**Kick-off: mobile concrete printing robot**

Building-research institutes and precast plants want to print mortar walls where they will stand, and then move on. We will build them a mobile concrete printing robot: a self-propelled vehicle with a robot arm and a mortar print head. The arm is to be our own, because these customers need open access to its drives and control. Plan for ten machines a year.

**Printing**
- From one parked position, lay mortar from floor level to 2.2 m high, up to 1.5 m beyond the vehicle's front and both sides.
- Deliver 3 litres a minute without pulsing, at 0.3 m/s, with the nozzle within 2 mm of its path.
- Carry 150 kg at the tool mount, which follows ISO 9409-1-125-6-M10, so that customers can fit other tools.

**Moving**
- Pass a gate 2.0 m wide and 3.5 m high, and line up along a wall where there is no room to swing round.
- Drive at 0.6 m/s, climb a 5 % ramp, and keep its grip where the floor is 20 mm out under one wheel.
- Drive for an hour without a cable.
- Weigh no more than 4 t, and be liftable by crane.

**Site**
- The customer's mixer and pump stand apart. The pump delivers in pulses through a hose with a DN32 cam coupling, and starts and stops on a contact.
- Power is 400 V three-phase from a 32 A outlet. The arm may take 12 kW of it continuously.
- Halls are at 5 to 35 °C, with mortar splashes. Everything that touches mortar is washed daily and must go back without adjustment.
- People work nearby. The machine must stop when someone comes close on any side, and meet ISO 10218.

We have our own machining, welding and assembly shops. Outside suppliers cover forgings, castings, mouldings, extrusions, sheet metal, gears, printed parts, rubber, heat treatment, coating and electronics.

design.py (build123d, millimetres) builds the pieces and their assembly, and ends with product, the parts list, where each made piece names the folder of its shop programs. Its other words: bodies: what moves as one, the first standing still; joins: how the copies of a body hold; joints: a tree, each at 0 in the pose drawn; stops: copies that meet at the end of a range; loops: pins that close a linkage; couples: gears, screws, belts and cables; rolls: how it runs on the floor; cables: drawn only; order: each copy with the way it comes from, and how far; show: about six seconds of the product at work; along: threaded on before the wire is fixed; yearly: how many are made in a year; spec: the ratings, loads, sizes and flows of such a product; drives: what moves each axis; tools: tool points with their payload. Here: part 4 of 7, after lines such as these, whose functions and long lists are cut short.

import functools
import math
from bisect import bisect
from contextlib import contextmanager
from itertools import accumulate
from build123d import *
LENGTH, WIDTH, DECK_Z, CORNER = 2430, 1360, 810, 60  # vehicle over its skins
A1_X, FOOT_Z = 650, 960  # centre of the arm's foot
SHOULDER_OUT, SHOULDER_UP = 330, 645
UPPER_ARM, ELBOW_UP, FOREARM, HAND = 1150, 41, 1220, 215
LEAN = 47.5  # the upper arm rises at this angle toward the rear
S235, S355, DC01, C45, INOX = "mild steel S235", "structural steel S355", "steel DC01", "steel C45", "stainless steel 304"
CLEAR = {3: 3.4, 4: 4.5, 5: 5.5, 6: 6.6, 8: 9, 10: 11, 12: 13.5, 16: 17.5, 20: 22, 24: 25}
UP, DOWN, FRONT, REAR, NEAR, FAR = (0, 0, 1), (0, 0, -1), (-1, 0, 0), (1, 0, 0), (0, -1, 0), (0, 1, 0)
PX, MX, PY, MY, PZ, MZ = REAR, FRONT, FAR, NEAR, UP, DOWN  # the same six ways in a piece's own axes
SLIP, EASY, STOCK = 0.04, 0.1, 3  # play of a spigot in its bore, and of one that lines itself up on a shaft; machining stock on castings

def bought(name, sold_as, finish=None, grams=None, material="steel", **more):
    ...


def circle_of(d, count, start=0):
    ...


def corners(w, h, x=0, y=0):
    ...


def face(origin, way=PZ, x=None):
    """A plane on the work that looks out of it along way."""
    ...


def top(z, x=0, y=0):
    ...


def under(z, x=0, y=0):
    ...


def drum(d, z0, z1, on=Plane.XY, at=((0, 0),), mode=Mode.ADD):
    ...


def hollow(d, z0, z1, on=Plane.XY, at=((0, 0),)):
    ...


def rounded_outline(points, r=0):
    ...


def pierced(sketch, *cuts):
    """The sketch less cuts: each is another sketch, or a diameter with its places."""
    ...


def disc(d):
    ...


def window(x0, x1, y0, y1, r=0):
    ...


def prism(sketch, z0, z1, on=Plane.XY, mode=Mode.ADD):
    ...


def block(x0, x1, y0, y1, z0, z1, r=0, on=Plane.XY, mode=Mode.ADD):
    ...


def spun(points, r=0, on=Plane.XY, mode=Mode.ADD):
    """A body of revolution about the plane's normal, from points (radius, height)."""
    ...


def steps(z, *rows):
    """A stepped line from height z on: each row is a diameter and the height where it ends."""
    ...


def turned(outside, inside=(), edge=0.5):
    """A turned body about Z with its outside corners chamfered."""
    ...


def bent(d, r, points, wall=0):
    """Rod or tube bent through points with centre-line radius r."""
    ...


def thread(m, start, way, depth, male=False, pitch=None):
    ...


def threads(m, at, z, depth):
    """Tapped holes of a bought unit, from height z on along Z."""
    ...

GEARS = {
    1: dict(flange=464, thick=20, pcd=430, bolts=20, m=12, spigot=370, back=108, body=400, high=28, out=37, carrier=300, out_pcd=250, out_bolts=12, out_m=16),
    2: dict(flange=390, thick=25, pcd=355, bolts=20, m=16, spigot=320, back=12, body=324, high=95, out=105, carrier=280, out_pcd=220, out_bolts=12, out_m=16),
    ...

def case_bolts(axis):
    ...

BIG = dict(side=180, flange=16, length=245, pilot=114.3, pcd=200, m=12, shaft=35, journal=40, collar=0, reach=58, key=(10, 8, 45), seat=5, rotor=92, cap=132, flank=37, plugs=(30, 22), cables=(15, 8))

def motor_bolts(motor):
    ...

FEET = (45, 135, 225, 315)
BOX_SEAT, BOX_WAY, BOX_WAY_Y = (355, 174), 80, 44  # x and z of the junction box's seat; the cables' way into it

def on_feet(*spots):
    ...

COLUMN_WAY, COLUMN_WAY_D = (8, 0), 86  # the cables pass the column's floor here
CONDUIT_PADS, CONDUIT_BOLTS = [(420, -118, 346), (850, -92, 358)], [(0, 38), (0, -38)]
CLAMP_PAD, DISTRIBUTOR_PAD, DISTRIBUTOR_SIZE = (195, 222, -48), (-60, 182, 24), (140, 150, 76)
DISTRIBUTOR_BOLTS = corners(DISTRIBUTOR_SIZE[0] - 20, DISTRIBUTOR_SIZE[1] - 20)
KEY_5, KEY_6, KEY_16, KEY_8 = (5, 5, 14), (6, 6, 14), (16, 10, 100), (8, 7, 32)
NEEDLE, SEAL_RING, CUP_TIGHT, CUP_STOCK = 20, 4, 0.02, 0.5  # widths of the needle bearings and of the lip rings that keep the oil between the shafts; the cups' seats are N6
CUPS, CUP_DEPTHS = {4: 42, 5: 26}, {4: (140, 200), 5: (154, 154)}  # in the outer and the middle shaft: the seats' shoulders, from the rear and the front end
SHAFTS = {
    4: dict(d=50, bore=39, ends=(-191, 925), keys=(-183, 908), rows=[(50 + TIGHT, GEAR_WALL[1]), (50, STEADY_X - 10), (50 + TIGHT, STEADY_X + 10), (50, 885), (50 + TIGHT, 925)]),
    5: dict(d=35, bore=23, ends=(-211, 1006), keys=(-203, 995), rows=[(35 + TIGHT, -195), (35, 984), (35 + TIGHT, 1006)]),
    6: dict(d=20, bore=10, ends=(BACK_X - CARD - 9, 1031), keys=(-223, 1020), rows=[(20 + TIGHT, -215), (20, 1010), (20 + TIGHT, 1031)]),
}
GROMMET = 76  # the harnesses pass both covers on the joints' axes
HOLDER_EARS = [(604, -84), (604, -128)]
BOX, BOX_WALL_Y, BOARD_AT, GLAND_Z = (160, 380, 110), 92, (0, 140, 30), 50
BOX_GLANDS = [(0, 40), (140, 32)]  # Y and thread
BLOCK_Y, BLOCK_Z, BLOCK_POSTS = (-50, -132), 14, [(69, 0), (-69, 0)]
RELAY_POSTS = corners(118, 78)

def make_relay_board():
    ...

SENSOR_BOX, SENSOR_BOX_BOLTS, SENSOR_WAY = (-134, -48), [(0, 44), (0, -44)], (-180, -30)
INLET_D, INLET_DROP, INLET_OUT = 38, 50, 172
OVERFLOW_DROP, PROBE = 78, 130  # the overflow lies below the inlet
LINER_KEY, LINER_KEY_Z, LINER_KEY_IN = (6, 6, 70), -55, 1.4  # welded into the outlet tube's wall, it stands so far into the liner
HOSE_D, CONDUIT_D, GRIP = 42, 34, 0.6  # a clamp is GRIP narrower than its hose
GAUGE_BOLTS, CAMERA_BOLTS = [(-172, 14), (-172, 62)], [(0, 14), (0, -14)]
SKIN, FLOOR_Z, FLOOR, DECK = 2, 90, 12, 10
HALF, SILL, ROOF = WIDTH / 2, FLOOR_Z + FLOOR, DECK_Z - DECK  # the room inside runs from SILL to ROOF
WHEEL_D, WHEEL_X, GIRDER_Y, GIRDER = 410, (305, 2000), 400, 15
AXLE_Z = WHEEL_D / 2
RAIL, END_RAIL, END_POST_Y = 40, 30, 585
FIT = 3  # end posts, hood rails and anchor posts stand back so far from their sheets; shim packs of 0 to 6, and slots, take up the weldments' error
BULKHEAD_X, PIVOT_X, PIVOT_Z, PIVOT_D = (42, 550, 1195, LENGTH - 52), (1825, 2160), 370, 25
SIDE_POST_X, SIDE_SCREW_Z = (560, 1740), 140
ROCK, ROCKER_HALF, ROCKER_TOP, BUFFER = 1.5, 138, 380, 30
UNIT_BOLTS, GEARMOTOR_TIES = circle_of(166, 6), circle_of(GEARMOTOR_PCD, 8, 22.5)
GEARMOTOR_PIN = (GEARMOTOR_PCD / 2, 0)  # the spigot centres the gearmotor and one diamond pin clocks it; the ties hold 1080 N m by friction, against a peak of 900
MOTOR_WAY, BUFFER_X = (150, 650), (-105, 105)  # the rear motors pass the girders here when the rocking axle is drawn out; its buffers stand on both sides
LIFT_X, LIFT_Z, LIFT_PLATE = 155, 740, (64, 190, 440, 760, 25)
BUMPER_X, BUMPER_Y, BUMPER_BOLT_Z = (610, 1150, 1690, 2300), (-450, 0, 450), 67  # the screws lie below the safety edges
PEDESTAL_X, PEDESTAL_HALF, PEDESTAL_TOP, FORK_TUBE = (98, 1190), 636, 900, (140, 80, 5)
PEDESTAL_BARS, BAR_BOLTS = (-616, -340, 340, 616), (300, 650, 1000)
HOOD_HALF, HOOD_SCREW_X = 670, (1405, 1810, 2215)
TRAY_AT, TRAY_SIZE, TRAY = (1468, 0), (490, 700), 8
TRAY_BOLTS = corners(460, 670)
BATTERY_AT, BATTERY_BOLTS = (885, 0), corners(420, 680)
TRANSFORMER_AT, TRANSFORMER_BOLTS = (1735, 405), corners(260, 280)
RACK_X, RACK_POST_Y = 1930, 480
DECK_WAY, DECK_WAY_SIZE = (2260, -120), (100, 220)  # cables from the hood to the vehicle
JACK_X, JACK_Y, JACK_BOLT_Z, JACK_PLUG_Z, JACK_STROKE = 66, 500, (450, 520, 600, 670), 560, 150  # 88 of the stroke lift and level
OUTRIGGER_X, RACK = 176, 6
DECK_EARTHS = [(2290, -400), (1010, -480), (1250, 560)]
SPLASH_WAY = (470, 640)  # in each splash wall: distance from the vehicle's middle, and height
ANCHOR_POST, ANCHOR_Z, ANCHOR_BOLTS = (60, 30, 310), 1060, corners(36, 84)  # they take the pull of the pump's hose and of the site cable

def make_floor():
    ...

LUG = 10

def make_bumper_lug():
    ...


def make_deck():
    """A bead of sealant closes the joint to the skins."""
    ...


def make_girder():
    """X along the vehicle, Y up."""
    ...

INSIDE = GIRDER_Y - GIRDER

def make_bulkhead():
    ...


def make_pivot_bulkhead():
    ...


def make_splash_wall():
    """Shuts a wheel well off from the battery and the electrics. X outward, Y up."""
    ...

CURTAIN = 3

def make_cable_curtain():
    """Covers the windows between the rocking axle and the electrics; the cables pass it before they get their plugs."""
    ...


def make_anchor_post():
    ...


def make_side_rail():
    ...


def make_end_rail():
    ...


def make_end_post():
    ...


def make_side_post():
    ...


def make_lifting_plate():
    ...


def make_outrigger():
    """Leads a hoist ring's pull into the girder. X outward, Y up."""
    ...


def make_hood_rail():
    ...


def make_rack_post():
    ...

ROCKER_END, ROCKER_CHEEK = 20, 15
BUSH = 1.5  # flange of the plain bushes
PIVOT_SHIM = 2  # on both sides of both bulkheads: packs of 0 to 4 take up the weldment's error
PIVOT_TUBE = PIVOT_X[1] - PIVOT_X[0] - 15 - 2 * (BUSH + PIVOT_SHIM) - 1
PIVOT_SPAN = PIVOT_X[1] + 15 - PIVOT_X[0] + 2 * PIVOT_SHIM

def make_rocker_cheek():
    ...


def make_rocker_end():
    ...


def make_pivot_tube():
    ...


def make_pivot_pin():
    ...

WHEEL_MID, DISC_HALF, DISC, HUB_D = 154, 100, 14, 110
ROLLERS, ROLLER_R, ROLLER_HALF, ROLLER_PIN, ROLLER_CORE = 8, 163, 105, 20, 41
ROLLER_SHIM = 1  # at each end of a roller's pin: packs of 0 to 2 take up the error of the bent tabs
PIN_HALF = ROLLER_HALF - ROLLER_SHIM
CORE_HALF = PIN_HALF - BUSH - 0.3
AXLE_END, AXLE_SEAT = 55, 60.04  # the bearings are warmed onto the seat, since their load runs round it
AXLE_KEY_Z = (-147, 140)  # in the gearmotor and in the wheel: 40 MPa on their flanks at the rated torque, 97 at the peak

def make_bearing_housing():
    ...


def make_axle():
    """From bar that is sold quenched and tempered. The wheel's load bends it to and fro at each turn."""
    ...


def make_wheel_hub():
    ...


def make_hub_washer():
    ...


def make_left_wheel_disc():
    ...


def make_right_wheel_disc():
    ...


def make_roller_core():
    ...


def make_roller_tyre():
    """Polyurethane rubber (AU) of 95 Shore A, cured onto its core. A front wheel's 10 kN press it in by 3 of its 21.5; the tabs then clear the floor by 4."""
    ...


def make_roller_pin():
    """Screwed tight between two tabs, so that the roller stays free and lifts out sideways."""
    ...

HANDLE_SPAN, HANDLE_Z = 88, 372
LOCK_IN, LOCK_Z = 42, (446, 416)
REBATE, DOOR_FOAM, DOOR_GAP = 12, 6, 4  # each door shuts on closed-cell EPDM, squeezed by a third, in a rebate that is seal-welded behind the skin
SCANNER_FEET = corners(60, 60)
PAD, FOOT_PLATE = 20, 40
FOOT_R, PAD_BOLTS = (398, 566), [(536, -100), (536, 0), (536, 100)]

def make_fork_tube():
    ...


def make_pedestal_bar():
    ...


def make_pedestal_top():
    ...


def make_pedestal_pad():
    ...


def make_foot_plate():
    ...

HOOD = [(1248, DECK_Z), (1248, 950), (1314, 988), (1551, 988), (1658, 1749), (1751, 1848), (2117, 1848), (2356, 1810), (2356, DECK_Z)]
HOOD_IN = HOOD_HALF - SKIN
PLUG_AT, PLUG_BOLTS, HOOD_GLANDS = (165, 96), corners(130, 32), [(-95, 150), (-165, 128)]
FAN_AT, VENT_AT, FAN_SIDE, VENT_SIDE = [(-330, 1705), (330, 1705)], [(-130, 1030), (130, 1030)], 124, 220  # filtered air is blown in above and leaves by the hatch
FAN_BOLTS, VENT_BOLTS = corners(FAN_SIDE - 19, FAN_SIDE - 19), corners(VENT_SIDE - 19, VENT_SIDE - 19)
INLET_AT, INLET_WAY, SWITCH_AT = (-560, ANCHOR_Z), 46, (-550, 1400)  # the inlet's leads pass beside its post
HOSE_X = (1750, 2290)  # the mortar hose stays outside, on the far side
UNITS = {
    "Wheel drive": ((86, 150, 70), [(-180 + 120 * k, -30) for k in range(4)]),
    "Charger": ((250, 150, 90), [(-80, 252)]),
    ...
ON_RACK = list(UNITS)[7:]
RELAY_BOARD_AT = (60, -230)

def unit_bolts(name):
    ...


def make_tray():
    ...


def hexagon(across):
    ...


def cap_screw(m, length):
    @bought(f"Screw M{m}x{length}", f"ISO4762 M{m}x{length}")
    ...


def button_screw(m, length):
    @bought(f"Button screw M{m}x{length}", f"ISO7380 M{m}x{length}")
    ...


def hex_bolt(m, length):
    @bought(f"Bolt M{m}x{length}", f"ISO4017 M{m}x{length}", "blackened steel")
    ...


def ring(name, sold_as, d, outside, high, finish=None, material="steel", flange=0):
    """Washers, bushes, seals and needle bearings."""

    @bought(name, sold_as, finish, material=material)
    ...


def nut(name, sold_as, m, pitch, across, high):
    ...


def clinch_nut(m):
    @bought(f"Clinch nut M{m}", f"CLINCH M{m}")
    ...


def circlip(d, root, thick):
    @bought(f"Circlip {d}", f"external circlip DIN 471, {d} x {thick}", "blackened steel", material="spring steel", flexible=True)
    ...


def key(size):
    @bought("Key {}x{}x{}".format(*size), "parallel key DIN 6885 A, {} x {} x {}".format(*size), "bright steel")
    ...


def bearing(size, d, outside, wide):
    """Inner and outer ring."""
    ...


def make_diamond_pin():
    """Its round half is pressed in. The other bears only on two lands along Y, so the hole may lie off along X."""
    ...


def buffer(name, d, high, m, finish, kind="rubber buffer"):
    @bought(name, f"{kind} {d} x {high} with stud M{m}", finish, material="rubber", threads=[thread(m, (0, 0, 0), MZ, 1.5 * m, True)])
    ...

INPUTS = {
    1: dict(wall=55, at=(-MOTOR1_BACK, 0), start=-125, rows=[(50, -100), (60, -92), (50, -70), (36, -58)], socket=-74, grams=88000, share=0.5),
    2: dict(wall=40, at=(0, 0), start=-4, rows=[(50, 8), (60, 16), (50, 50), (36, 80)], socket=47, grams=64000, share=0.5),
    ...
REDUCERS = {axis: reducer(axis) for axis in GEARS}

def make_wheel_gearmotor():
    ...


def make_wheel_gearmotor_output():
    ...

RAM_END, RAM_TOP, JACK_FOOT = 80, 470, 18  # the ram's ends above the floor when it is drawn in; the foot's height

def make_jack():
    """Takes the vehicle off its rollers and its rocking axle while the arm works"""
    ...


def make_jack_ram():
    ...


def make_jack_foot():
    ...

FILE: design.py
# ============================================================ bought: fittings of the head and the arm
@bought("Shoulder screw", "shoulder screw 8 x 30, thread M6 x 11, stainless", "stainless steel", 20, "stainless steel 304", threads=[thread(6, (0, 0, -30), MZ, 11, True)])
def make_shoulder_screw():
    """Its plain shank carries the auger's torque and thrust in double shear. It comes out for flushing."""
    with BuildPart() as screw:
        turned(steps(-41, (6, -30), (8 - SLIP, 0), (13, 5.5)), edge=0.4)
        prism(hexagon(4), 2.2, 5.5, mode=Mode.SUBTRACT)
    return screw.part


PLUG_THREAD = [thread(12, (0, 0, 0), MZ, 12, True)]


@bought("Level probe", "conductive level probe 24 V, M12 with sealing ring, rod 4 x 130", "stainless steel", 60, "stainless steel", threads=PLUG_THREAD)
def make_level_probe():
    """Stops the pump when the mortar reaches its tip, below the inlet and the seals"""
    with BuildPart() as probe:
        turned(steps(-PROBE, (4, -12), (12, 8), (14, 34)))
        prism(hexagon(17), 0, 8)
    return probe.part


@bought("Breather", "breather plug M12 with sealing ring and splash cap", "stainless steel", 25, "stainless steel", threads=PLUG_THREAD)
def make_breather():
    """Lets the air in and out as the level moves"""
    with BuildPart() as plug:
        turned(steps(-12, (12, 14), (18, 18)))
        prism(hexagon(17), 0, 7)
        hollow(7, -12, 13)
        hollow(5, -7, 7, face((0, 0, 10.5), PX))
    return plug.part


@bought("Liner key", "parallel key DIN 6885 A, {} x {} x {}, stainless".format(*LINER_KEY), "stainless steel", material=INOX)
def make_liner_key():
    with BuildPart() as bar:
        with BuildSketch():
            SlotOverall(LINER_KEY[2], LINER_KEY[0])
        extrude(amount=LINER_KEY[1])
    return bar.part


@bought("Overflow cap", "push-on cap 38, silicone", "black rubber", 12, "rubber")
def make_overflow_cap():
    """Keeps the splashes in, and comes off under 0.2 bar"""
    with BuildPart() as cap:
        turned(steps(-2, (INLET_D + 4, 12)))
        hollow(INLET_D - 1, 0, 12)
    return cap.part


@bought("Hose coupling", "cam coupling DN32 with weld end and crimped hose tail, stainless", "stainless steel", 750)
def make_hose_coupling():
    with BuildPart() as coupling:
        turned(steps(0, (INLET_D, 6), (52, 16), (46, 22), (54, 58), (44, 70), (50, 136)), steps(0, (32, 100), (HOSE_D + 1, 136)), 1.2)
        for s in (1, -1):
            block(*sorted((s * 24, s * 34)), -7, 7, 8, 52, 3)  # cam arms
            prism(pierced(disc(20), (15, [(0, 0)])), -1.2, 1.2, face((s * 31, 0, 2), PX))  # their pull rings
    return coupling.part


@bought("Camera", "3D profile camera 24 V 8 W in a guard housing", "white paint", 900, "aluminium", threads=threads(5, CAMERA_BOLTS, 0, 12))
def make_camera():
    with BuildPart() as camera:
        block(-18, 18, -24, 24, 0, 26, 4)
        block(-26, 26, 26, 84, -70, 70, 6, face((0, 0, 0), PX, PY))
        for x in (-76, 64):
            block(-29, 29, 23, 87, x, x + 12, 7, face((0, 0, 0), PX, PY))
        hollow(34, -76, -72, face((0, 0, 55), PX, PY))
        drum(16, 76, 94, face((0, 0, 55), PX, PY))
        hollow(5, 0, 12, at=CAMERA_BOLTS)
    return camera.part


@bought("Height sensor", "laser distance sensor 24 V 2 W with its foot", "#4a5a8c paint", 400, "aluminium", threads=threads(5, GAUGE_BOLTS, -12, 12))
def make_height_sensor():
    with BuildPart() as sensor:
        block(-186, -158, 4, 72, -44, 0, 5)
        block(-198, -132, -4, 66, -94, -44, 6)
        hollow(22, -94, -91, at=[(-165, 30)])
        hollow(5, -12, 0, at=GAUGE_BOLTS)
    return sensor.part


CONDUIT_UP = 32


@bought("Conduit clamp", "conduit clamp NW42, polyamide", "black plastic", 70, "PA6")
def make_conduit_clamp():
    with BuildPart() as clamp:
        block(-15, 15, -46, 46, 0, 10, 4)
        drum(HOSE_D + 16, -15, 15, face((0, 0, CONDUIT_UP), PX))
        hollow(HOSE_D - GRIP, -15, 15, face((0, 0, CONDUIT_UP), PX))
        hollow(CLEAR[6], 0, 10, at=CONDUIT_BOLTS)
    return clamp.part


def anchor_foot():
    block(-30, 30, -54, 54, 0, 10, 4)
    hollow(CLEAR[8], 0, 10, at=ANCHOR_BOLTS)


@bought("Pump coupling", "cam coupling DN32 with crimped hose tail, on a foot, stainless", "stainless steel", 1200)
def make_pump_coupling():
    with BuildPart() as coupling:
        anchor_foot()
        spun(steps(-60, (50, 30), (40, 38), (46, 66)) + steps(-60, (HOSE_D, -24), (32, 66))[::-1], on=face((0, 0, CONDUIT_UP), PX))
    return coupling.part


@bought("Mains inlet", "appliance inlet IEC 60309, 400 V 32 A, five poles, IP67, with locking ring, on a foot", "red plastic", 650, "PA6")
def make_mains_inlet():
    with BuildPart() as inlet:
        anchor_foot()
        block(-40, INLET_WAY + 22, -34, 34, 0, 60, 8)
        drum(66, 60, 110)
        drum(74, 70, 84)
        hollow(58, 64, 110)
        drum(6, 64, 100, at=circle_of(30, 5))
    return inlet.part


CONNECTOR_INLET, CONNECTOR_OUTLETS = (540, -140), [(462, -60, -20), (462, -104, -20)]


@bought("Connector box", "connector box 400 V 16 A with three conduit sockets", "black plastic", 600, "PA6", threads=threads(5, HOLDER_EARS, -14, 14))
def make_connector_box():
    with BuildPart() as box:
        block(478, 616, -172, -40, -40, 0, 10)
        for outlet in CONNECTOR_OUTLETS:
            drum(34, 0, 16, face(outlet, PX))
        drum(40, 0, 12, at=[CONNECTOR_INLET])
        hollow(5, -14, 0, at=HOLDER_EARS)
    return box.part


@bought("Sensor box", "sensor distributor 24 V 4 A with three M8 sockets and a conduit socket", "black plastic", 250, "PA6")
def make_sensor_box():
    with BuildPart() as box:
        block(-32, 32, -52, 52, 0, 5, 6)
        block(-32, 32, -37, 37, 5, 40, 6)
        hollow(CLEAR[6], 0, 5, at=SENSOR_BOX_BOLTS)
    return box.part


# The distributor's plugs: the way each one looks, its place along that face, its height and its diameter. A motor's are for power and for the resolver.
PLUG_OUT = 18
DISTRIBUTOR_PLUGS = {(3, 0): (PY, -26, 44, 30), (3, 1): (PY, 20, 44, 22), **{(axis, k): (MX, y, 58 - 32 * k, 22) for axis, y in ((4, 42), (6, 0), (5, -42)) for k in (0, 1)},
                     "motors": (MY, 38, 44, 34), "resolvers": (MY, 0, 44, 22), "head": (MY, -38, 44, 34), ("conduit", 0): (PX, 28, 48, 42), ("conduit", 1): (PX, -28, 48, 42)}


def distributor_socket(name):
    look, along, high, _ = DISTRIBUTOR_PLUGS[name]
    return face((look[0] * DISTRIBUTOR_SIZE[0] / 2 or along, look[1] * DISTRIBUTOR_SIZE[1] / 2 or along, high), look)


@bought("Distributor", "distributor box 140 x 150 x 76, 500 V 57 A, with thirteen motor, resolver, harness and conduit plugs", "black paint", 1900, "aluminium")
def make_distributor():
    w, d, h = DISTRIBUTOR_SIZE
    with BuildPart() as box:
        block(-w / 2, w / 2, -d / 2, d / 2, 0, h, 8)
        for name, (*_, across_) in DISTRIBUTOR_PLUGS.items():
            drum(across_, 0, PLUG_OUT, distributor_socket(name))
        hollow(CLEAR[6], 0, 5, at=DISTRIBUTOR_BOLTS)
        hollow(13, 5, h, at=DISTRIBUTOR_BOLTS)
    return box.part


def terminal_strip(name, sold_as, poles, pitch, grams):
    @bought(name, f"{sold_as}, {poles} poles at {pitch}, on a rail", "light grey plastic", grams, "PA6")
    def make():
        with BuildPart() as strip:
            block(-75, 75, -17.5, 17.5, 0, 3, 2)
            block(-poles * pitch / 2, poles * pitch / 2, -24, 24, 3, 50, 2)
            hollow(4.5, 0, 3, at=BLOCK_POSTS)
        return strip.part

    return make


make_terminal_block = terminal_strip("Terminal block", "terminal block 10 mm2, 500 V 57 A", 12, 10.2, 260)  # three phases and earth of A1 to A3
make_wrist_terminal_block = terminal_strip("Wrist terminal block", "terminal block 2.5 mm2, 500 V 24 A", 24, 5.2, 240)  # those of A4 to A6, and the six brakes


@bought("Grommet", "open grommet 76 for a 3 mm panel, EPDM", "black rubber", 30, "rubber")
def make_grommet():
    with BuildPart() as grommet:
        spun([(32, -3), (GROMMET / 2, -3), (GROMMET / 2 + 1.5, -0.5), (GROMMET / 2 + 1.5, 0), (GROMMET / 2, 0), (GROMMET / 2, 3), (GROMMET / 2 + 6, 3), (GROMMET / 2 + 5, 6), (32, 6)])
    return grommet.part


HARNESSES = {"motors": 26, "resolvers": 14, "head": 26}  # to the forearm's distributor
COLUMN_CABLES = {"motors": (20, 18), "resolvers": (-8, -24), (1, 0): (-10, 22), (1, 1): (-16, -4), (2, 0): (28, -14), (2, 1): (12, -26)}  # X and Z in the column
BOX_CABLES = {"motors": (0, -6), "resolvers": (0, 26), (1, 0): (-26, -12), (1, 1): (-20, 20), (2, 0): (26, -12), (2, 1): (20, 20)}


def cable_entry(name, d, deep, ways):
    """A split rubber plug that seals a hole and grips each cable in it."""

    @bought(name, f"split cable grommet {d} for six cables, EPDM", "black rubber", material="rubber")
    def make():
        with BuildPart() as plug:
            turned(steps(-deep, (d + 0.4, 0), (d + 8, 3)))
            for cable, at in ways.items():
                hollow(HARNESSES.get(cable) or BIG["cables"][cable[1]], -deep, 3, at=[at])
        return plug.part

    return make


make_box_grommet = cable_entry("Box grommet", BOX_WAY, 4, BOX_CABLES)
make_column_grommet = cable_entry("Column grommet", COLUMN_WAY_D, 20, {cable: (x - COLUMN_WAY[0], -z) for cable, (x, z) in COLUMN_CABLES.items()})


# ============================================================ bought: fittings and electrics of the vehicle
@bought("Edge grommet", "rubber edge profile for a 10 mm plate, joined to a ring", "black rubber", material="rubber")
def make_edge_grommet():
    w, h = DECK_WAY_SIZE
    with BuildPart() as grommet:
        for more, z0, z1 in ((1, -2, 0), (0, 0, DECK), (6, DECK, DECK + 3)):
            prism(rounded_outline(corners(w + 2 * more, h + 2 * more), 30 + more), z0, z1)
        prism(rounded_outline(corners(w - 6, h - 6), 27), -2, DECK + 3, mode=Mode.SUBTRACT)
    return grommet.part


@bought("Earth stud", "earth stud M6 on a welding foot 24, with serrated washers, lug and nuts", "copper", 9)
def make_earth_stud():
    with BuildPart() as stud:
        drum(24, 0, 2)
        drum(12, 2, 4)
        prism(hexagon(10), 4, 11)
        drum(6, 11, 14)
    return stud.part


@bought("Earth bolt", "earth bolt M6 x 8, with serrated washers, lug and nuts", "copper", 9, threads=[thread(6, (0, 0, 0), MZ, 8, True)])
def make_earth_bolt():
    with BuildPart() as bolt:
        turned(steps(-8, (6, 0), (12, 4), (6, 14)), edge=0)
        prism(hexagon(10), 4, 11)
    return bolt.part


@bought("Handle", "bow handle 8 x 88, tapped M4", "chrome", 55, threads=threads(4, [(HANDLE_SPAN / 2, 0), (-HANDLE_SPAN / 2, 0)], 0, 10))
def make_handle():
    with BuildPart() as handle:
        bent(8, 12, [(-HANDLE_SPAN / 2, 0, 0), (-HANDLE_SPAN / 2, 0, 34), (HANDLE_SPAN / 2, 0, 34), (HANDLE_SPAN / 2, 0, 0)])
        hollow(4, 0, 10, at=[(HANDLE_SPAN / 2, 0), (-HANDLE_SPAN / 2, 0)])
    return handle.part


@bought("Hoist ring", "swivel hoist ring M20, 2.5 t", "#f2560a paint", 950)
def make_hoist_ring():
    with BuildPart() as hoist:
        drum(56, 0, 26)
        block(-30, 30, -34, 0, 0, 26, 6)
        with BuildSketch(top(6)):
            with Locations((0, -78)):
                SlotOverall(126, 72, rotation=90)
                SlotOverall(98, 44, rotation=90, mode=Mode.SUBTRACT)
        extrude(amount=14)
        hollow(21, 0, 26)
    return hoist.part


HINGE, HINGE_AXIS = "concealed weld-on gooseneck hinge", (-26, -14)  # from the door's edge and its outer face: the door lifts off its gasket all round


@bought("Hinge frame leaf", HINGE, "zinc steel", 45)
def make_hinge_frame_leaf():
    """About its pin: X toward the lock, Y into the vehicle."""
    sheet = HINGE_AXIS[1] + SKIN
    with BuildPart() as leaf:
        block(-18, 8, sheet, sheet + 3, -22, 22)
        for z in (-22, 10.1):
            block(-5, 5, sheet, 0, z, z + 11.9)
            drum(10, z, z + 11.9)
        drum(6, -22, 22)
    return leaf.part


@bought("Hinge door leaf", HINGE, "zinc steel", 120)
def make_hinge_door_leaf():
    """Its neck reaches round the rebate, which its arm meets when the door is wide open."""
    sheet, arm = HINGE_AXIS[1] + SKIN, Plane(Rot(0, 0, 99))
    with BuildPart() as leaf:
        drum(96, -10, 10)
        hollow(86, -10, 10)
        block(-60, 60, -60, sheet, -10, 10, mode=Mode.SUBTRACT)
        block(-60, 60, 2.5, 60, -10, 10, on=arm, mode=Mode.SUBTRACT)
        block(0, 45, -2.5, 2.5, -10, 10, on=arm)
        block(44, 70, sheet, sheet + 3, -10, 10)
        drum(10, -10, 10)
        hollow(6.06, -10, 10)
    return leaf.part


LOCK = "flush quarter-turn cabinet lock with friction spring"
BARREL_THREAD = [thread(22, (0, 0, 0), MZ, 14, True, 1.5)]


@bought("Lock body", LOCK, "chrome", 90, "zinc", threads=BARREL_THREAD)
def make_lock_body():
    with BuildPart() as lock:
        block(-14, 14, -46, 46, 0, 4, 5)
        block(-8, 8, -38, -16, 2, 4, 3, mode=Mode.SUBTRACT)
        drum(22, -14, 0)
        hollow(14.06, -14, 4)
        hollow(18, -4.05, 0.05)
    return lock.part


@bought("Lock spindle", LOCK, "chrome", 20, "zinc", threads=[thread(4, (0, 0, -18), PZ, 10)])
def make_lock_spindle():
    with BuildPart() as spindle:
        turned(steps(-15, (14, -4), (17.9, 0), (14, 4)), edge=0)
        block(-4, 4, -4, 4, -17.8, -15)
        block(-1, 1, -5, 5, 1, 4, mode=Mode.SUBTRACT)
        hollow(4, -18, -8)
    return spindle.part

@bought("Lock tongue", "cranked tongue for a quarter-turn lock", "zinc steel", 25)
def make_lock_tongue():
    with BuildPart() as tongue:
        behind = -2 * SKIN - DOOR_GAP - 0.1  # it bears on the rebate's back
        prism(rounded_outline([(-11, -18), (21, -18), (28, behind - 3), (LOCK_IN + 4, behind - 3), (LOCK_IN + 4, behind), (26, behind), (19, -15), (-11, -15)]), -10, 10, face((0, 0, 0), MY, PX))
        for s in (1, -1):  # ramps, which draw the door onto its gasket
            prism(rounded_outline([(2 * s, behind), (11 * s, behind - 2.7), (11 * s, behind)]), 24, LOCK_IN + 5, face((0, 0, 0), PX, PY), Mode.SUBTRACT)
        block(-4.05, 4.05, -4.05, 4.05, -19, -14, mode=Mode.SUBTRACT)
    return tongue.part


def device(name, sold_as, finish, grams, *rows, grip=0, m=22, behind=48):
    """A part for one panel hole: rows are diameters and heights in front of the panel."""

    @bought(name, sold_as, finish, grams, "plastic", threads=[thread(m, (0, 0, 0), MZ, 14, True, 1.5)])
    def make():
        with BuildPart() as part:
            turned(steps(-behind, *[(m - 3, -14)] * (behind > 14), (m, 0), *rows), edge=1.2)
            if grip:
                block(-3.5, 3.5, -13, 13, rows[-1][1], rows[-1][1] + grip, 2)
            if "gland" in sold_as:
                hollow(m - 7, -behind, rows[-1][1])
        return part.part

    return make


make_selector = device("Selector", "selector switch 22 mm, 24 V 3 A", "black plastic", 45, (30, 12), grip=14)
make_speed_knob = device("Speed knob", "potentiometer 10 k with knob, 22 mm", "blue plastic", 45, (30, 6), (36, 28))
make_key_switch = device("Key switch", "key switch 22 mm, 24 V 3 A", "chrome", 70, (38, 5), (28, 20), grip=8)
make_lamp = device("Lamp", "signal lamp 22 mm, LED, 24 V, amber", "#ffb000 plastic", 25, (34, 8), (30, 26))
make_stop_button = device("Stop button", "emergency stop button 22 mm, 40 mm head, twist release, 2 NC", "red plastic", 80, (28, 20), (40, 36))
make_reset_button = device("Reset button", "push button 22 mm, 24 V 3 A, yellow", "yellow plastic", 35, (30, 10), (22, 16))
make_mode_knob = device("Mode knob", "mode switch 22 mm, 24 V 3 A, two channels, IP67", "black plastic", 70, (58, 6), (44, 16), grip=16)
make_socket = device("Socket", "panel socket 22 mm, 4 poles, with cap", "nickel", 40, (30, 4), (22, 16), (26, 22))
make_pendant_socket = device("Pendant socket", "pendant socket 19 poles, M25, IP67, with bridging plug for running without a pendant", "nickel", 120, (34, 4), (26, 20), (30, 48), m=25, behind=26)
make_signal_tower = device("Signal tower", "LED signal tower 24 V 4 W, three tiers", "#f6d9c8 plastic", 350, (64, 8), (56, 52), (60, 94), (58, 96), (60, 138), (58, 140), (60, 180))
make_gland = device("Gland", "cable gland M32", "black plastic", 40, (42, 8), (36, 28), m=32, behind=14)
make_large_gland = device("Large gland", "cable gland M40", "black plastic", 60, (50, 8), (44, 28), m=40, behind=14)


def rotary_switch(name, sold_as, wide, grams):
    """A handle in front of the sheet, and the contacts behind it."""
    handle = device(f"{name} handle", sold_as, "red plastic", 70, (64, 6), (50, 14), grip=18)

    @bought(f"{name} block", sold_as, "light grey plastic", grams, "plastic")
    def contacts():
        with BuildPart() as part:
            block(-wide / 2, wide / 2, -34, 34, -84, -18, 3)
            hollow(19, -48, -18)
        return part.part

    return handle, contacts


make_switch_handle, make_switch_block = rotary_switch("Main switch", "main switch 400 V 40 A, three poles, lockable handle, 22 mm", 52, 220)
make_isolator_handle, make_isolator_block = rotary_switch("Battery isolator", "battery isolator 48 V 300 A, two poles, lockable handle, 22 mm", 84, 700)


def hole_plug(name, finish):
    @bought(name, "snap-in hole plug 20", finish, 2, "PA6")
    def make():
        with BuildPart() as plug:
            spun([(8.8, -7), (9.6, -7), (10.5, -2.6), (9.95, -2), (9.95, 0), (12, 0), (11, 2), (0, 2), (0, 0), (8.8, 0)])
        return plug.part

    return make


make_hole_plug, make_grey_plug = hole_plug("Hole plug", "black plastic"), hole_plug("Grey plug", "#4a505b plastic")


@bought("Cable bush", "snap bush 14 for a 2 mm panel", "black plastic", 1, "PA6")
def make_cable_bush():
    with BuildPart() as bush:
        spun([(5.6, -6), (6.6, -6), (7.45, -2.6), (6.95, -2), (6.95, 0), (9, 0), (8.5, 1.5), (5.6, 1.5)])
    return bush.part


ARM_CONNECTOR = "heavy-duty connector 24B with side entry, 500 V 70 A"
PLUG_ENTRIES = {38: (13, 48), 20: (-20, 48)}  # its glands: across and up


@bought("Arm socket", ARM_CONNECTOR, "#26282b paint", 400, "aluminium")
def make_arm_socket():
    with BuildPart() as socket:
        block(-72, 72, -30, 30, 0, 5, 4)
        block(-55, 55, -17, 17, -16, 0, 3)
        block(-58, 58, -34, 34, 5, 24, 6)
        for y in (-38, 34):
            block(-40, 40, y, y + 4, 14, 40, 1)  # locking levers
        hollow(CLEAR[4], 0, 5, at=PLUG_BOLTS)
    return socket.part


@bought("Arm plug", ARM_CONNECTOR, "#26282b paint", 500, "aluminium")
def make_arm_plug():
    with BuildPart() as plug:
        block(-58, 58, -34, 34, 24, 72, 6)
        for d, (across, up) in PLUG_ENTRIES.items():
            drum(d, 58, 80, face((0, across, up), MX))
    return plug.part


SCANNER = "safety laser scanner 24 V 7 W, 270 degrees, two OSSD outputs"


@bought("Scanner base", SCANNER, "#17a899 paint", 600, "aluminium", threads=threads(5, SCANNER_FEET, 0, 10))
def make_scanner_base():
    with BuildPart() as base:
        block(-53, 53, -53, 53, 0, 44, 26)
        hollow(5, 0, 10, at=SCANNER_FEET)
    return base.part


@bought("Scanner head", SCANNER, "#4a0f1a plastic", 300, "PC")
def make_scanner_head():
    with BuildPart() as head:
        turned([(48, 44), (48, 54), (35, 60), (38, 112), (42, 112), (42, 122)], edge=1.5)
    return head.part


def safety_edge(name, length):
    @bought(name, f"safety contact edge 24 V, rubber on an aluminium carrier, with plugs, {length} long", "black rubber", round(0.7 * length), "rubber")
    def make():
        with BuildPart() as edge:
            prism(rounded_outline([(0, -2), (18, -2), (28, 8), (28, 26), (16, 40), (0, 40)], 3), 0, length)
        return edge.part

    return make


make_side_edge, make_end_edge = safety_edge("Side safety edge", LENGTH + 40), safety_edge("End safety edge", WIDTH + 50)
UNIT_DATA = {
    "Wheel drive": ("servo drive 48 V, 60 A, 140 A peak, with safe torque off and brake output", 1100),
    "Charger": ("battery charger 400 V to 54 V 50 A", 6500),
    "Converter": ("DC converter 48 V to 24 V 20 A, with a fuse for each output", 1100),
    "Vehicle computer": ("fanless computer 24 V 40 W with CAN and Ethernet", 2200),
    "Battery contactor": ("two contactors 48 V 400 A in series, a 250 A main fuse and a fuse for each output, coils 24 V", 2400),
    "Safety controller": ("two-channel safety controller 24 V 12 W, with ten safe outputs and force-guided relay contacts", 1100),
    "Inertial unit": ("inertial measuring unit 24 V 1 W", 90),
    "Supply module": ("servo supply module 400 V 11 kW, 30 kW peak, with brake resistor", 14000),
    "Arm drive": ("three-axis servo drive 3 x 64 A peak, with safe torque off and brake outputs", 11000),
    "Arm computer": ("robot control computer 24 V 120 W with safety board", 9000),
    "Inverter": ("frequency inverter 400 V 0.75 kW with safe torque off", 1600),
    "Power supply": ("power supply 400 V to 24 V 40 A", 3300),
    "Mains contactor": ("residual current breaker, 32 A fuses, a breaker for each output, two contactors 400 V with coils 24 V, and an earth-fault monitor for the transformer", 3800),
    "Fuse block": ("electronic fuse block 24 V 40 A, eight outputs of 1 to 10 A", 350),
}


def cabinet_unit(name):
    (w, d, h), _ = UNITS[name]

    @bought(name, UNIT_DATA[name][0], "light grey paint", UNIT_DATA[name][1])
    def make():
        with BuildPart() as unit:
            block(-w / 2, w / 2, -d / 2, d / 2, 0, h - 8, 3)
            block(-w / 2 + 6, w / 2 - 6, -10, 10, h - 8, h, 1)  # terminals
            block(-14, 14, -d / 2 - 18, d / 2 + 18, 0, 4, 3)
            hollow(CLEAR[5], 0, 4, at=[(0, d / 2 + 9), (0, -d / 2 - 9)])
        return unit.part

    return make


CABINET = {name: cabinet_unit(name) for name in UNITS}
BATTERY, TRANSFORMER = (540, 620, 380), (230, 420, 380)


@bought("Battery", "LiFePO4 battery 48 V 280 Ah with protection and thermistors", "blue paint", 150000)
def make_battery():
    w, d, h = BATTERY
    with BuildPart() as battery:
        block(-w / 2, w / 2, -d / 2, d / 2, 0, h, 12)
        block(-230, 230, -360, 360, 0, 8, 10)
        drum(24, h, h + 18, at=[(200, 60), (200, -60)])
        for s in (1, -1):  # eyes to draw it out and lift it by
            prism(pierced(window(-60, 60, h - 110, h - 20, 20), window(-42, 42, h - 92, h - 56, 12)), d / 2 + 20, d / 2 + 28, face((0, 0, 0), (0, s, 0), (-s, 0, 0)))
            block(-50, 50, h - 44, h - 20, d / 2, d / 2 + 20, on=face((0, 0, 0), (0, s, 0), (-s, 0, 0)))
        hollow(CLEAR[10], 0, 8, at=BATTERY_BOLTS)
    return battery.part


@bought("Transformer", "three-phase isolating transformer 400 V 12 kVA, star point brought out", "dark grey paint", 85000)
def make_transformer():
    w, d, h = TRANSFORMER
    with BuildPart() as transformer:
        for y in (-d / 3, d / 3):  # feet
            block(-145, 145, y - 30, y + 30, 0, 8, 6)
        block(-45, 45, -d / 2 + 20, d / 2 - 20, 8, h, 4)  # core and clamps
        for y in (-d / 3, 0, d / 3):  # coils
            block(-w / 2, w / 2, y - 67, y + 67, 85, h - 85, 50)
        hollow(CLEAR[10], 0, 8, at=TRANSFORMER_BOLTS)
    return transformer.part


@bought("Fan", "fan 120 x 38, 24 V 9 W, with inner guard", "black plastic", 320, "plastic", threads=threads(4, FAN_BOLTS, 0, 12))
def make_fan():
    with BuildPart() as fan:
        block(-60, 60, -60, 60, 0, 38, 6)
        hollow(114, 0, 38)
        drum(48, 2, 38)
        for a in range(0, 180, 36):
            block(-58, 58, -4, 4, 28, 38, on=Plane(Rot(0, 0, a)))
        hollow(4, 0, 12, at=FAN_BOLTS)
    return fan.part


def air_filter(name, side, bolts, grams):
    """Its louvres shed water; the mat behind them is left undrawn"""

    @bought(name, f"louvred filter {side} with mat G4 and gasket, IP54", "light grey plastic", grams, "ABS")
    def make():
        with BuildPart() as louvre:
            block(-side / 2, side / 2, -side / 2, side / 2, 0, 4, 6)
            drum(side, 4, 20)
            hollow(side - 10, 0, 20)
            with BuildPart(mode=Mode.PRIVATE) as slats:
                for y in range(20 - side // 2, side // 2 - 10, 14):
                    prism(rounded_outline([(y, 8), (y + 2, 8), (y - 8, 20), (y - 10, 20)]), -side / 2, side / 2, face((0, 0, 0), PX, PY))
                drum(side - 4, 0, 20, mode=Mode.INTERSECT)
            add(slats.part)
            hollow(CLEAR[4], 0, 4, at=bolts)
        return louvre.part

    return make


make_fan_filter, make_vent_filter = air_filter("Fan filter", FAN_SIDE, FAN_BOLTS, 90), air_filter("Vent filter", VENT_SIDE, VENT_BOLTS, 280)


@bought("Standoff", "hexagon standoff M3 x 10, male and female", "brass", 2, "brass", threads=[thread(3, (0, 0, 0), MZ, 5, True), thread(3, (0, 0, 10), MZ, 7)])
def make_standoff():
    with BuildPart() as standoff:
        prism(hexagon(5.5), 0, 10)
        drum(3, -5, 0)
        hollow(3, 3, 10)
    return standoff.part


@functools.cache
def tapping_screw(d, length):
    @bought(f"Tapping screw {d}", f"TAPPING {d}x{length}")
    def make():
        with BuildPart() as screw:
            turned(steps(-length, (d, 0), (1.93 * d, 0.8 * d)), edge=0.6)
        return screw.part

    return make


# ============================================================ where each copy goes, and in which order
# The screws of the wheels, the jacks, the arm and the head are set with thread locker, which also seals those that reach the oil. Keys sit tight in their shafts.
# Seats sized with TIGHT are transition fits: shoulders, circlips, keys and set screws hold their parts. They are listed as press
PLACES, BODIES, JOINS, JOINTS, _orders = {}, {"frame": []}, [], [], [[]]


def way(place, along=PZ):
    """A direction of a placed piece, in the product's frame."""
    return [round(v, 6) + 0.0 for v in (place * Pos(along)).position - place.position]


def spot(place, x=0, y=0, z=0):
    return [round(v, 3) + 0.0 for v in (place * Pos(x, y, z)).position]


def stand(make, place, body="frame", **joins):
    """Enters one copy. Each keyword is a kind of join, with the copy or copies that it is joined to."""
    PLACES.setdefault(make.piece, []).append(place)
    name = f"{make.piece}-{len(PLACES[make.piece])}"
    BODIES.setdefault(body, []).append(name)
    JOINS.extend([name, other, kind] for kind, others in joins.items() for other in ([others] if isinstance(others, str) else others))
    return name


def step(names, come=None, travel=0, **more):
    _orders[-1].append({"put": list(names), **({"from": list(come), "travel": travel} if come else {}), **more})


def put(make, place, body="frame", come=None, travel=0, path=None, **joins):
    name = stand(make, place, body, **joins)
    step([name], come, travel, **({"path": path} if path else {}))
    return name


@contextmanager
def aside(name, come=None, travel=0, path=None):
    """What is put inside is built on the bench, then goes in as one."""
    _orders.append([])
    yield
    bench = _orders.pop()
    bench[0] = {"put": bench[0]["put"]}
    _orders[-1].append({"group": name, "steps": bench})
    step(["@" + name], come, travel, **({"path": path} if path else {}))


def fasten(make, seat, at, body="frame", travel=None, then=None):
    """Screws whose heads bear on the plane seat. then: the rest of their way, from the end of their travel outward."""
    names = [stand(make, seat * Pos(x, y), body) for x, y in at]
    travel = travel or float(make.piece.rpartition("x")[2].split()[-1]) + 12
    step(names, path=[way(seat, (0, 0, travel)), *then]) if then else step(names, way(seat), travel)
    return names


def screws(m, length, seat, at, body="frame", **more):
    return fasten(cap_screw(m, length), seat, at, body, **more)


def flipped(place, at):
    """The underside of a place, and the same points on it."""
    return place * Rot(180, 0, 0), [(x, -y) for x, y in at]


def put_key(size, place, d, z, depth, body, shaft, path=None):
    seat = place * face((d / 2 - depth, 0, z), PX, PZ).location
    return put(key(size), seat, body, None if path else way(seat), 20, path, press=shaft)


def put_bearing(size, place, shaft, housing, come, travel):
    """shaft and housing: the body and the copy that each ring sits on."""
    inner, outer = bearing(*size)
    names = [stand(make, place, body, press=copy) for make, (body, copy) in ((inner, shaft), (outer, housing))]
    step(names, come, travel)
    return names


def hinge(name, on, moves, place, axis=PZ, **more):
    JOINTS.append({"name": name, "type": "hinge", "on": on, "moves": moves, "at": spot(place), "axis": way(place, axis), **more})


def minus(v):
    return [0.0 - c for c in v]


def beside(y):
    """X along the vehicle, Y up, Z toward the near side."""
    return face((0, y, 0), NEAR, REAR).location


def across(x):
    """X toward the far side, Y up, Z toward the rear."""
    return face((x, 0, 0), REAR, FAR).location


def lying(origin, z, x):
    return Plane(origin, x_dir=x, z_dir=z).location


HERE, TURN = Pos(), Pos(LENGTH, 0, 0) * Rot(0, 0, 180)  # TURN swaps the ends and the sides of the vehicle
SIDES = ((-1, NEAR), (1, FAR))
PANEL_NUT = nut("Panel nut M22", "panel nut M22 x 1.5", 22, 1.5, 27, 5)
LOCK_NUT = nut("Lock nut M6", "prevailing torque nut M6, stainless", 6, 1, 10, 6)


def put_device(make, place, sheet, body="frame", m=22):
    name = put(make, place, body, way(place), 70)
    ring_nut = PANEL_NUT if m == 22 else nut(f"Panel nut M{m}", f"panel nut M{m} x 1.5", m, 1.5, m + 8, 5)
    put(ring_nut, place * Pos(0, 0, -sheet - 5), body, way(place, MZ), 60)
    return name


def put_clinch_nuts(m, outside, at, sheet, body="frame"):
    """Pressed in from behind the sheet whose outer face is given."""
    inside, at = flipped(outside * Pos(0, 0, -SKIN), at)
    step([stand(clinch_nut(m), inside * Pos(x, y), body, press=sheet) for x, y in at], way(inside), 15)


EARTHS = {}


def put_earth(name, place, sheet, body="frame"):
    put(make_earth_stud, place, body, way(place), 20, weld=sheet)
    EARTHS[name] = (body, place)


def put_handle(place):
    put(make_handle, place, come=way(place), travel=20)
    fasten(button_screw(4, 10), *flipped(place * Pos(0, 0, -SKIN), [(HANDLE_SPAN / 2, 0), (-HANDLE_SPAN / 2, 0)]))


# ------------------------------------------------------------ chassis weldment (MIG fillets)
floor = put(make_floor, Pos(0, 0, FLOOR_Z))
girders = [put(make_girder, beside(y), come=UP, travel=50, weld=floor) for y in (-INSIDE, GIRDER_Y)]
for x in BULKHEAD_X:
    put(make_bulkhead, across(x), come=UP, travel=720, weld=[floor, *girders])
pivot_walls = [put(make_pivot_bulkhead, across(x), come=UP, travel=720, weld=[floor, *girders]) for x in PIVOT_X]
for end in (HERE, TURN):
    posts = [put(make_end_post, end * Pos(SKIN + FIT + RAIL / 2, s * END_POST_Y, SILL), come=UP, travel=50, weld=floor) for s in (1, -1)]
    put(make_end_rail, end * lying((BULKHEAD_X[0] - END_RAIL / 2, 30 - END_POST_Y, ROOF - RAIL / 2), FAR, UP), come=UP, travel=60, weld=posts)
outriggers = {}
for end, order in ((HERE, 1), (TURN, -1)):
    for (s, out), girder in zip(SIDES, girders[::order]):
        outriggers[order, s] = put(make_outrigger, end * lying((OUTRIGGER_X + 5 - 5 * s, 0, 0), (s, 0, 0), out), come=UP, travel=50, weld=girder)
rails, splash_walls = [], []
for s, out in SIDES:
    y = s * (HALF - SKIN - RAIL / 2)
    posts = [put(make_side_post, Pos(x, y, FLOOR_Z) * Rot(0, 0, -90 * s), come=UP, travel=50, weld=floor) for x in SIDE_POST_X]
    for x, post in zip(SIDE_POST_X, posts):
        place = lying((x - s * SKIN / 2, 0, 0), (s, 0, 0), out)
        splash_walls.append((put(make_splash_wall, place, come=UP, travel=50, weld=[floor, girders[s > 0], post]), place * Pos(*SPLASH_WAY, SKIN)))
    rails.append(put(make_side_rail, lying((LIFT_PLATE[0], y, ROOF - RAIL / 2), REAR, UP), come=UP, travel=60, weld=posts))
for end, order in ((HERE, 1), (TURN, -1)):
    for (s, out), y, rail in zip(SIDES, (SKIN + LIFT_PLATE[4] - HALF, HALF - SKIN), rails[::order]):
        put(make_lifting_plate, end * beside(y), come=way(end, out), travel=60, weld=[rail, outriggers[order, s]])
rims = [face((x, s * HALF, 0), out, (-s, 0, 0)) for s, out in SIDES for x in BUMPER_X] + [face((x, y, 0), out, (0, out[0], 0)) for x, out in ((0, FRONT), (LENGTH, REAR)) for y in BUMPER_Y]
step([stand(make_bumper_lug, rim.offset(-LUG).location, weld=floor) for rim in rims], DOWN, 30)
deck = put(make_deck, Pos(0, 0, ROOF), come=UP, travel=60, weld=[*girders, *rails, *outriggers.values()])
put(make_edge_grommet, Pos(*DECK_WAY, ROOF), come=UP, travel=30, snap=deck)
for name, (x, y), z in zip(("deck", "deck near", "deck far"), DECK_EARTHS, (DECK_Z, ROOF, ROOF)):
    place = (top if z == DECK_Z else under)(z, x, y).location
    put(make_earth_bolt, place, path=[way(place, (0, 0, 70)), [0, math.copysign(400, y), 0]])
    EARTHS[name] = ("frame", place)
for s, _ in SIDES:
    put(make_hood_rail, lying((HOOD_SCREW_X[0] - 60, s * (HOOD_IN - FIT - RAIL / 2), DECK_Z + RAIL / 2), REAR, (0, 0, s)), come=UP, travel=50, weld=deck)
    put(make_rack_post, Pos(RACK_X - 30, s * RACK_POST_Y, DECK_Z), come=UP, travel=50, weld=deck)
for place in (Pos(HOSE_X[1], HOOD_IN - FIT, DECK_Z) * Rot(0, 0, 180), Pos(HOOD[-1][0] - SKIN - FIT, INLET_AT[0], DECK_Z) * Rot(0, 0, 90)):
    put(make_anchor_post, place * Pos(0, ANCHOR_POST[1] / 2), come=UP, travel=50, weld=deck)
for k, (splash_wall, place) in enumerate(splash_walls):  # cables pass the two that lie by a scanner
    by_well = [way(place, (0, 0, 40)), way(place, (400, 0, 0))]
    if k in (1, 2):
        put(ring("Wall grommet", "push-in cable grommet 20 x 16 x 6", 16, 20.2, 7.5, "black rubber", "rubber", 24), place * Pos(0, 0, -6), path=by_well, press=splash_wall)
    else:
        put(make_hole_plug, place, path=by_well, snap=splash_wall)

# ------------------------------------------------------------ jacks
CABLE_SLEEVE, JACKS = ring("Cable sleeve", "push-in cable grommet 22 x 18 x 12", 18, 22.2, 13.5, "black rubber", "rubber", 26), {}
for end, order in ((HERE, 1), (TURN, -1)):
    for (s, out), girder in zip(SIDES, girders[::order]):
        jack, place = f"jack {len(JACKS) + 1}", end * Pos(JACK_X, s * JACK_Y) * Rot(0, 0, 90 - 90 * s)
        inside = place * face((0, INSIDE - JACK_Y, 0), MY, PX).location
        pair = [stand(make_jack, place), stand(make_jack_ram, place, jack)]
        step(pair, path=[[0, 0, 28], way(end, (-200, 0, 0))])
        screws(16, 35, inside, [(0, z) for z in JACK_BOLT_Z], travel=170, then=[way(end, (-150, 0, 0))])
        put(CABLE_SLEEVE, inside * Pos(0, JACK_PLUG_Z, -12), come=way(inside), travel=30, press=girder)
        put(make_jack_foot, place * Pos(0, 0, RAM_END), jack, DOWN, 40)
        JOINTS.append({"name": jack, "type": "slide", "on": "frame", "moves": jack, "at": spot(place, 0, 0, RAM_TOP), "axis": list(DOWN), "range": [0, JACK_STROKE]})
        JACKS[jack] = (pair, inside)

# ------------------------------------------------------------ rocking axle
PIVOT = lying((PIVOT_X[0] - PIVOT_SHIM, 0, PIVOT_Z), REAR, UP)
PIVOT_PACK = ring("Pivot shim", "shim ring pack DIN 988, 25 x 35, about 2 thick, chosen at assembly", PIVOT_D + 0.1, 35, PIVOT_SHIM, "bright steel")
PIVOT_BUSH = ring("Pivot bush", "flanged composite bush 25 x 28 x 21.5", PIVOT_D + 0.02, PIVOT_D + 3.06, 21.5, "bronze", "bronze", 35)
WHEEL_DRIVES, SIDE_NAMES = {}, ("near", "far")


def wheel_unit(x, s):
    return lying((x, s * GIRDER_Y, AXLE_Z), (0, s, 0), UP)


def put_drive(wheel, unit, on, way_out):
    """The axle in its housing from outside, then the gearmotor onto it from inside. way_out: the gearmotor's way once it is off the axle."""
    out, flange = way(unit), unit * Pos(0, 0, -90)
    with aside(wheel + " drive", out, 460):
        housing = put(make_bearing_housing, unit * Rot(0, 0, 90), on)
        with aside(wheel + " axle", out, 260):
            axle = put(make_axle, unit, wheel)
            put_bearing(("NUP212", 60, 110, 22), unit * Pos(0, 0, 6), (wheel, axle), (on, housing), minus(out), 240)
        put_bearing(("NUP212", 60, 110, 22), unit * Pos(0, 0, -84), (wheel, axle), (on, housing), minus(out), 150)
        put(circlip(60, 57, 2), unit * Pos(0, 0, -86.05), wheel, minus(out), 130, snap=axle)
        for z in AXLE_KEY_Z:
            put_key(KEY_16, unit, AXLE_END - SLIP, z, 6, wheel, axle)
        put(make_diamond_pin, flange * under(12, *GEARMOTOR_PIN).location, on, minus(out), 30, press=housing)
    screws(12, 30, unit * Pos(0, 0, 14) * Rot(0, 0, 90), UNIT_BOLTS, on)
    WHEEL_DRIVES[wheel] = [stand(make_wheel_gearmotor, flange, on), stand(make_wheel_gearmotor_output, flange, wheel)]
    step(WHEEL_DRIVES[wheel], path=[way(unit, (0, 0, -116)), *way_out])
    screws(8, 130, unit * Pos(0, 0, 28), GEARMOTOR_TIES, on)


with aside("rocking axle", NEAR, 1400):
    tube_x = WHEEL_X[1] - PIVOT_TUBE / 2
    tube = put(make_pivot_tube, lying((tube_x, 0, PIVOT_Z), REAR, UP), "rocker")
    cheeks = [put(make_rocker_cheek, across(x), "rocker", come, 60, weld=tube) for x, come in ((WHEEL_X[1] - ROCKER_HALF, FRONT), (WHEEL_X[1] + ROCKER_HALF - ROCKER_CHEEK, REAR))]
    for y, (s, out) in zip((ROCKER_END - GIRDER_Y, GIRDER_Y), SIDES):
        put(make_rocker_end, beside(y) * Pos(WHEEL_X[1], 0), "rocker", out, 40, weld=cheeks)
    for x, out in ((tube_x + 20, FRONT), (tube_x + PIVOT_TUBE - 20, REAR)):
        put(PIVOT_BUSH, lying((x, 0, PIVOT_Z), out, UP), "rocker", out, 40, press=tube)
        put(PIVOT_PACK, lying((x, 0, PIVOT_Z), out, UP) * Pos(0, 0, 20 + BUSH), "rocker", out, 20)
    for x in BUFFER_X:
        for s, _ in SIDES:
            put(buffer("Axle buffer", 30, BUFFER, 8, "black rubber"), Pos(WHEEL_X[1] + x, s * (GIRDER_Y - ROCKER_END / 2), ROCKER_TOP), "rocker", UP, 30)
    for (s, _), side_name in zip(SIDES, SIDE_NAMES):
        put_drive(f"rear {side_name} wheel", wheel_unit(WHEEL_X[1], s), "rocker", [[0, 0, 350]])
put(make_pivot_pin, PIVOT, path=[[380, 0, 0], [200, 0, 0]])
for z, out in ((0, FRONT), (PIVOT_SPAN - PIVOT_SHIM, REAR)):
    put(PIVOT_PACK, PIVOT * Pos(0, 0, z), come=out, travel=30)
put(circlip(25, 23.9, 1.2), PIVOT * Pos(0, 0, -1.25), come=FRONT, travel=30, snap="Pivot pin-1")
put(circlip(25, 23.9, 1.2), PIVOT * Pos(0, 0, PIVOT_SPAN + 0.05), come=REAR, travel=30, snap="Pivot pin-1")
hinge("rocker", "frame", "rocker", PIVOT * Pos(0, 0, 175), range=[-ROCK, ROCK], holds_by="load")  # it follows uneven ground
put(make_cable_curtain, across(PIVOT_X[0] - CURTAIN), path=[[-150, 0, -120], [0, -1100, 0]], glue=pivot_walls[0])

# ------------------------------------------------------------ drive units and Mecanum wheels
ROLLER_BUSH = ring("Roller bush", "flanged composite bush 20 x 23 x 21.5", ROLLER_PIN + 0.02, ROLLER_PIN + 3.06, 21.5, "bronze", "bronze", 30)
ROLLER_PACK = ring("Roller shim", "shim ring pack 12.5 x 30, hardened, about 1 thick, chosen at assembly", 12.5, 30, ROLLER_SHIM, "bright steel")
WHEELS = {}
for x, end_name, on in zip(WHEEL_X, ("front", "rear"), ("frame", "rocker")):
    for (s, out), side_name in zip(SIDES, SIDE_NAMES):
        wheel, unit = f"{end_name} {side_name} wheel", wheel_unit(x, s)
        hand = s if end_name == "front" else -s  # seen from above, the top rollers form an X
        if on == "frame":
            put_drive(wheel, unit, on, [[0, 0, 70], [-650, 0, 0]])
        middle, tyres = unit * Pos(0, 0, WHEEL_MID), []
        with aside(wheel, out, 240):
            hub = put(make_wheel_hub, middle, wheel)
            for turn in (middle, middle * Rot(180, 0, 0)):
                put(make_left_wheel_disc if hand > 0 else make_right_wheel_disc, turn * Pos(0, 0, -DISC_HALF - DISC), wheel, way(turn, MZ), 70, weld=hub)
            for k in range(ROLLERS):
                roller, seat = f"{wheel} roller {k + 1}", middle * Rot(0, 0, 360 * k / ROLLERS) * face((ROLLER_R, 0, 0), (0, -hand, 1), PX).location
                with aside(roller, way(seat, PX), 120):
                    core = put(make_roller_core, seat, roller)
                    tyres.append(stand(make_roller_tyre, seat, roller, overmould=core))
                    step(tyres[-1:], way(seat), 220)
                    for turn in (seat, seat * Rot(180, 0, 0)):
                        put(ROLLER_BUSH, turn * Pos(0, 0, CORE_HALF - 20), roller, way(turn), 30, press=core)
                    put(make_roller_pin, seat, wheel, way(seat), 230)
                step([stand(ROLLER_PACK, turn * Pos(0, 0, PIN_HALF), wheel) for turn in (seat, seat * Rot(180, 0, 0))], way(seat, PX), 60)
                for turn in (seat, seat * Rot(180, 0, 0)):
                    screws(12, 30, turn * Pos(0, 0, ROLLER_HALF + DISC), [(0, 0)], wheel)
                hinge(roller, wheel, roller, seat)
        put(make_hub_washer, middle * Pos(0, 0, DISC_HALF + DISC - 24), wheel, out, 40)
        fasten(hex_bolt(16, 35), middle * Pos(0, 0, DISC_HALF + DISC - 16), [(0, 0)], wheel)
        JOINTS.insert(1, {"name": wheel, "type": "hinge", "on": on, "moves": wheel, "at": spot(unit), "axis": list(NEAR)})
        WHEELS[wheel] = (WHEEL_DRIVES[wheel], tyres, unit, on)

# ------------------------------------------------------------ battery and vehicle electrics
battery, tray, rack = Pos(*BATTERY_AT, SILL), Pos(*TRAY_AT, SILL), across(RACK_X) * Pos(0, DECK_Z)
put(make_battery, battery, come=NEAR, travel=1100)
for s, _ in SIDES:
    screws(10, 20, battery * Pos(0, 0, 8), [p for p in BATTERY_BOLTS if p[1] * s > 0], travel=90, then=[[0, s * 500, 0]])
TERMINALS = {}


def put_units(names, on):
    for name in names:
        for x, y in UNITS[name][1]:
            TERMINALS[put(CABINET[name], on * Pos(x, y), come=way(on), travel=40)] = on * Pos(x, y, UNITS[name][0][2])
    screws(5, 10, on * Pos(0, 0, 4), [p for name in names for p in unit_bolts(name)])


with aside("tray", path=[[0, 0, 80], [0, -1100, 0]]):
    put(make_tray, tray)
    relay_board = tray * Pos(*RELAY_BOARD_AT, TRAY + 10)
    step([stand(make_standoff, relay_board * Pos(x, y, -10)) for x, y in RELAY_POSTS], UP, 20)
    put(make_relay_board, relay_board, come=UP, travel=30)
    screws(3, 6, relay_board * Pos(0, 0, 1.6), RELAY_POSTS)
    put_units([name for name in UNITS if name not in ON_RACK], tray * Pos(0, 0, TRAY))
for s, _ in SIDES:
    screws(8, 16, tray * Pos(0, 0, TRAY), [p for p in TRAY_BOLTS if p[1] * s > 0], travel=110, then=[[0, s * 500, 0]])

# ------------------------------------------------------------ pedestal
BASE = Pos(A1_X, 0, FOOT_Z)

with aside("pedestal", UP, 80):
    z = DECK_Z + FORK_TUBE[1] / 2
    slab = put(make_pedestal_top, Pos(0, 0, DECK_Z + FORK_TUBE[1]))
    tubes = [put(make_fork_tube, lying((x, -PEDESTAL_HALF, z), FAR, REAR), come=DOWN, travel=40, weld=slab) for x in (PEDESTAL_X[0] + FORK_TUBE[0] / 2, PEDESTAL_X[1] - FORK_TUBE[0] / 2)]
    for y in PEDESTAL_BARS:
        put(make_pedestal_bar, lying((PEDESTAL_X[0] + FORK_TUBE[0], y, z), REAR, FAR), come=DOWN, travel=100, weld=[slab, *tubes])
    for a in FEET:
        put(make_pedestal_pad, BASE * Rot(0, 0, a) * Pos(0, 0, -FOOT_PLATE - PAD), come=UP, travel=30, weld=slab)
for s, _ in SIDES:
    rows = [(x, y) for x in BAR_BOLTS for y in PEDESTAL_BARS if y * s > 0]
    shut_in = [(x, y) for x, y in rows if x < BULKHEAD_X[1] and abs(y) < INSIDE]
    screws(16, 35, *flipped(Pos(0, 0, ROOF), shut_in), travel=180, then=[[-130, 0, 0], [0, -s * 120, 0], [-320, 0, 0]])
    screws(16, 35, *flipped(Pos(0, 0, ROOF), [p for p in rows if p not in shut_in]), travel=180, then=[[0, s * 500, 0]])
for a in FEET:
    put(make_foot_plate, BASE * Rot(0, 0, a) * Pos(0, 0, -FOOT_PLATE), come=UP, travel=30)
fasten(ring("Washer M16", "ISO7089 M16", 17, 30, 3), BASE, on_feet(*PAD_BOLTS), travel=20)
screws(16, 60, BASE * Pos(0, 0, 3), on_feet(*PAD_BOLTS))

# ------------------------------------------------------------ the arm
COLUMN = BASE * face((0, 0, 0), FAR, FRONT).location
SHOULDER = COLUMN * Pos(SHOULDER_OUT, SHOULDER_UP)
UPPER = SHOULDER * Rot(0, 0, 180 - LEAN)
FORE = UPPER * Pos(UPPER_ARM, 0) * Rot(0, 0, LEAN - 180)
WRIST = FORE * Pos(FOREARM, ELBOW_UP)
ALONG = FORE * face((0, ELBOW_UP, 0), PX, MZ).location  # Z along the forearm
FLANGE = WRIST * Pos(HAND, 0)
JUNCTION = BASE * Pos(BOX_SEAT[0], 0, BOX_SEAT[1])
GLANDS = [JUNCTION * face((BOX[0] / 2, y, GLAND_Z), PX).location for y, _ in BOX_GLANDS]
BOARD = JUNCTION * Pos(*BOARD_AT) * Rot(0, 0, -90)
DISTRIBUTOR = FORE * face(DISTRIBUTOR_PAD, PY, PX).location
MOTORS = {}


def put_reducer(axis, place, case_body, carrier_body, input_body, come, travel, turn=0):
    case, carrier, gear = REDUCERS[axis]
    names = [stand(case, place, case_body), stand(carrier, place, carrier_body), stand(gear, place * Pos(*INPUTS[axis]["at"]) * Rot(0, 0, turn), input_body)]
    step(names, come, travel)


def put_motor(axis, parts, place, body, turn=0, travel=0):
    """turn: where the shaft's key points."""
    names = {what: stand(make, place * Rot(0, 0, turn * (what == "rotor")), f"rotor {axis}" if what == "rotor" else body) for what, make in parts.items()}
    step(names.values(), way(place, MZ) if travel else None, travel)
    hinge(f"rotor {axis}", body, f"rotor {axis}", place)
    MOTORS[axis] = (names, place)


def bolt_case(axis, place, length, body):
    screws(GEARS[axis]["m"], length, place * Pos(0, 0, GEARS[axis]["thick"]), case_bolts(axis), body)


def bolt_motor(motor, place, length, body):
    screws(motor["m"], length, *flipped(place * Pos(0, 0, -motor["flange"]), motor_bolts(motor)), body)


def put_needles(axis, tube, shoulder, sealed, travel):
    """A drawn cup, greased for life and pressed into its seat up to the shoulder, whose Z looks out of the tube."""
    d, cup, body = SHAFTS[axis + 1]["d"], CUPS[axis], f"shaft {axis}"
    put(ring(f"Needle bearing {d}", f"needle bearing HK{d}{NEEDLE}, {d} x {cup} x {NEEDLE}", d + 0.06, cup, NEEDLE, "bright steel"), shoulder, body, way(shoulder), travel, press=tube)
    if sealed:
        put(ring(f"Lip ring {d}", f"sealing ring G {d} x {cup} x {SEAL_RING}, FKM", d, cup + 0.1, SEAL_RING, "black rubber", "rubber"), shoulder * Pos(0, 0, NEEDLE), body, way(shoulder), travel, press=tube)
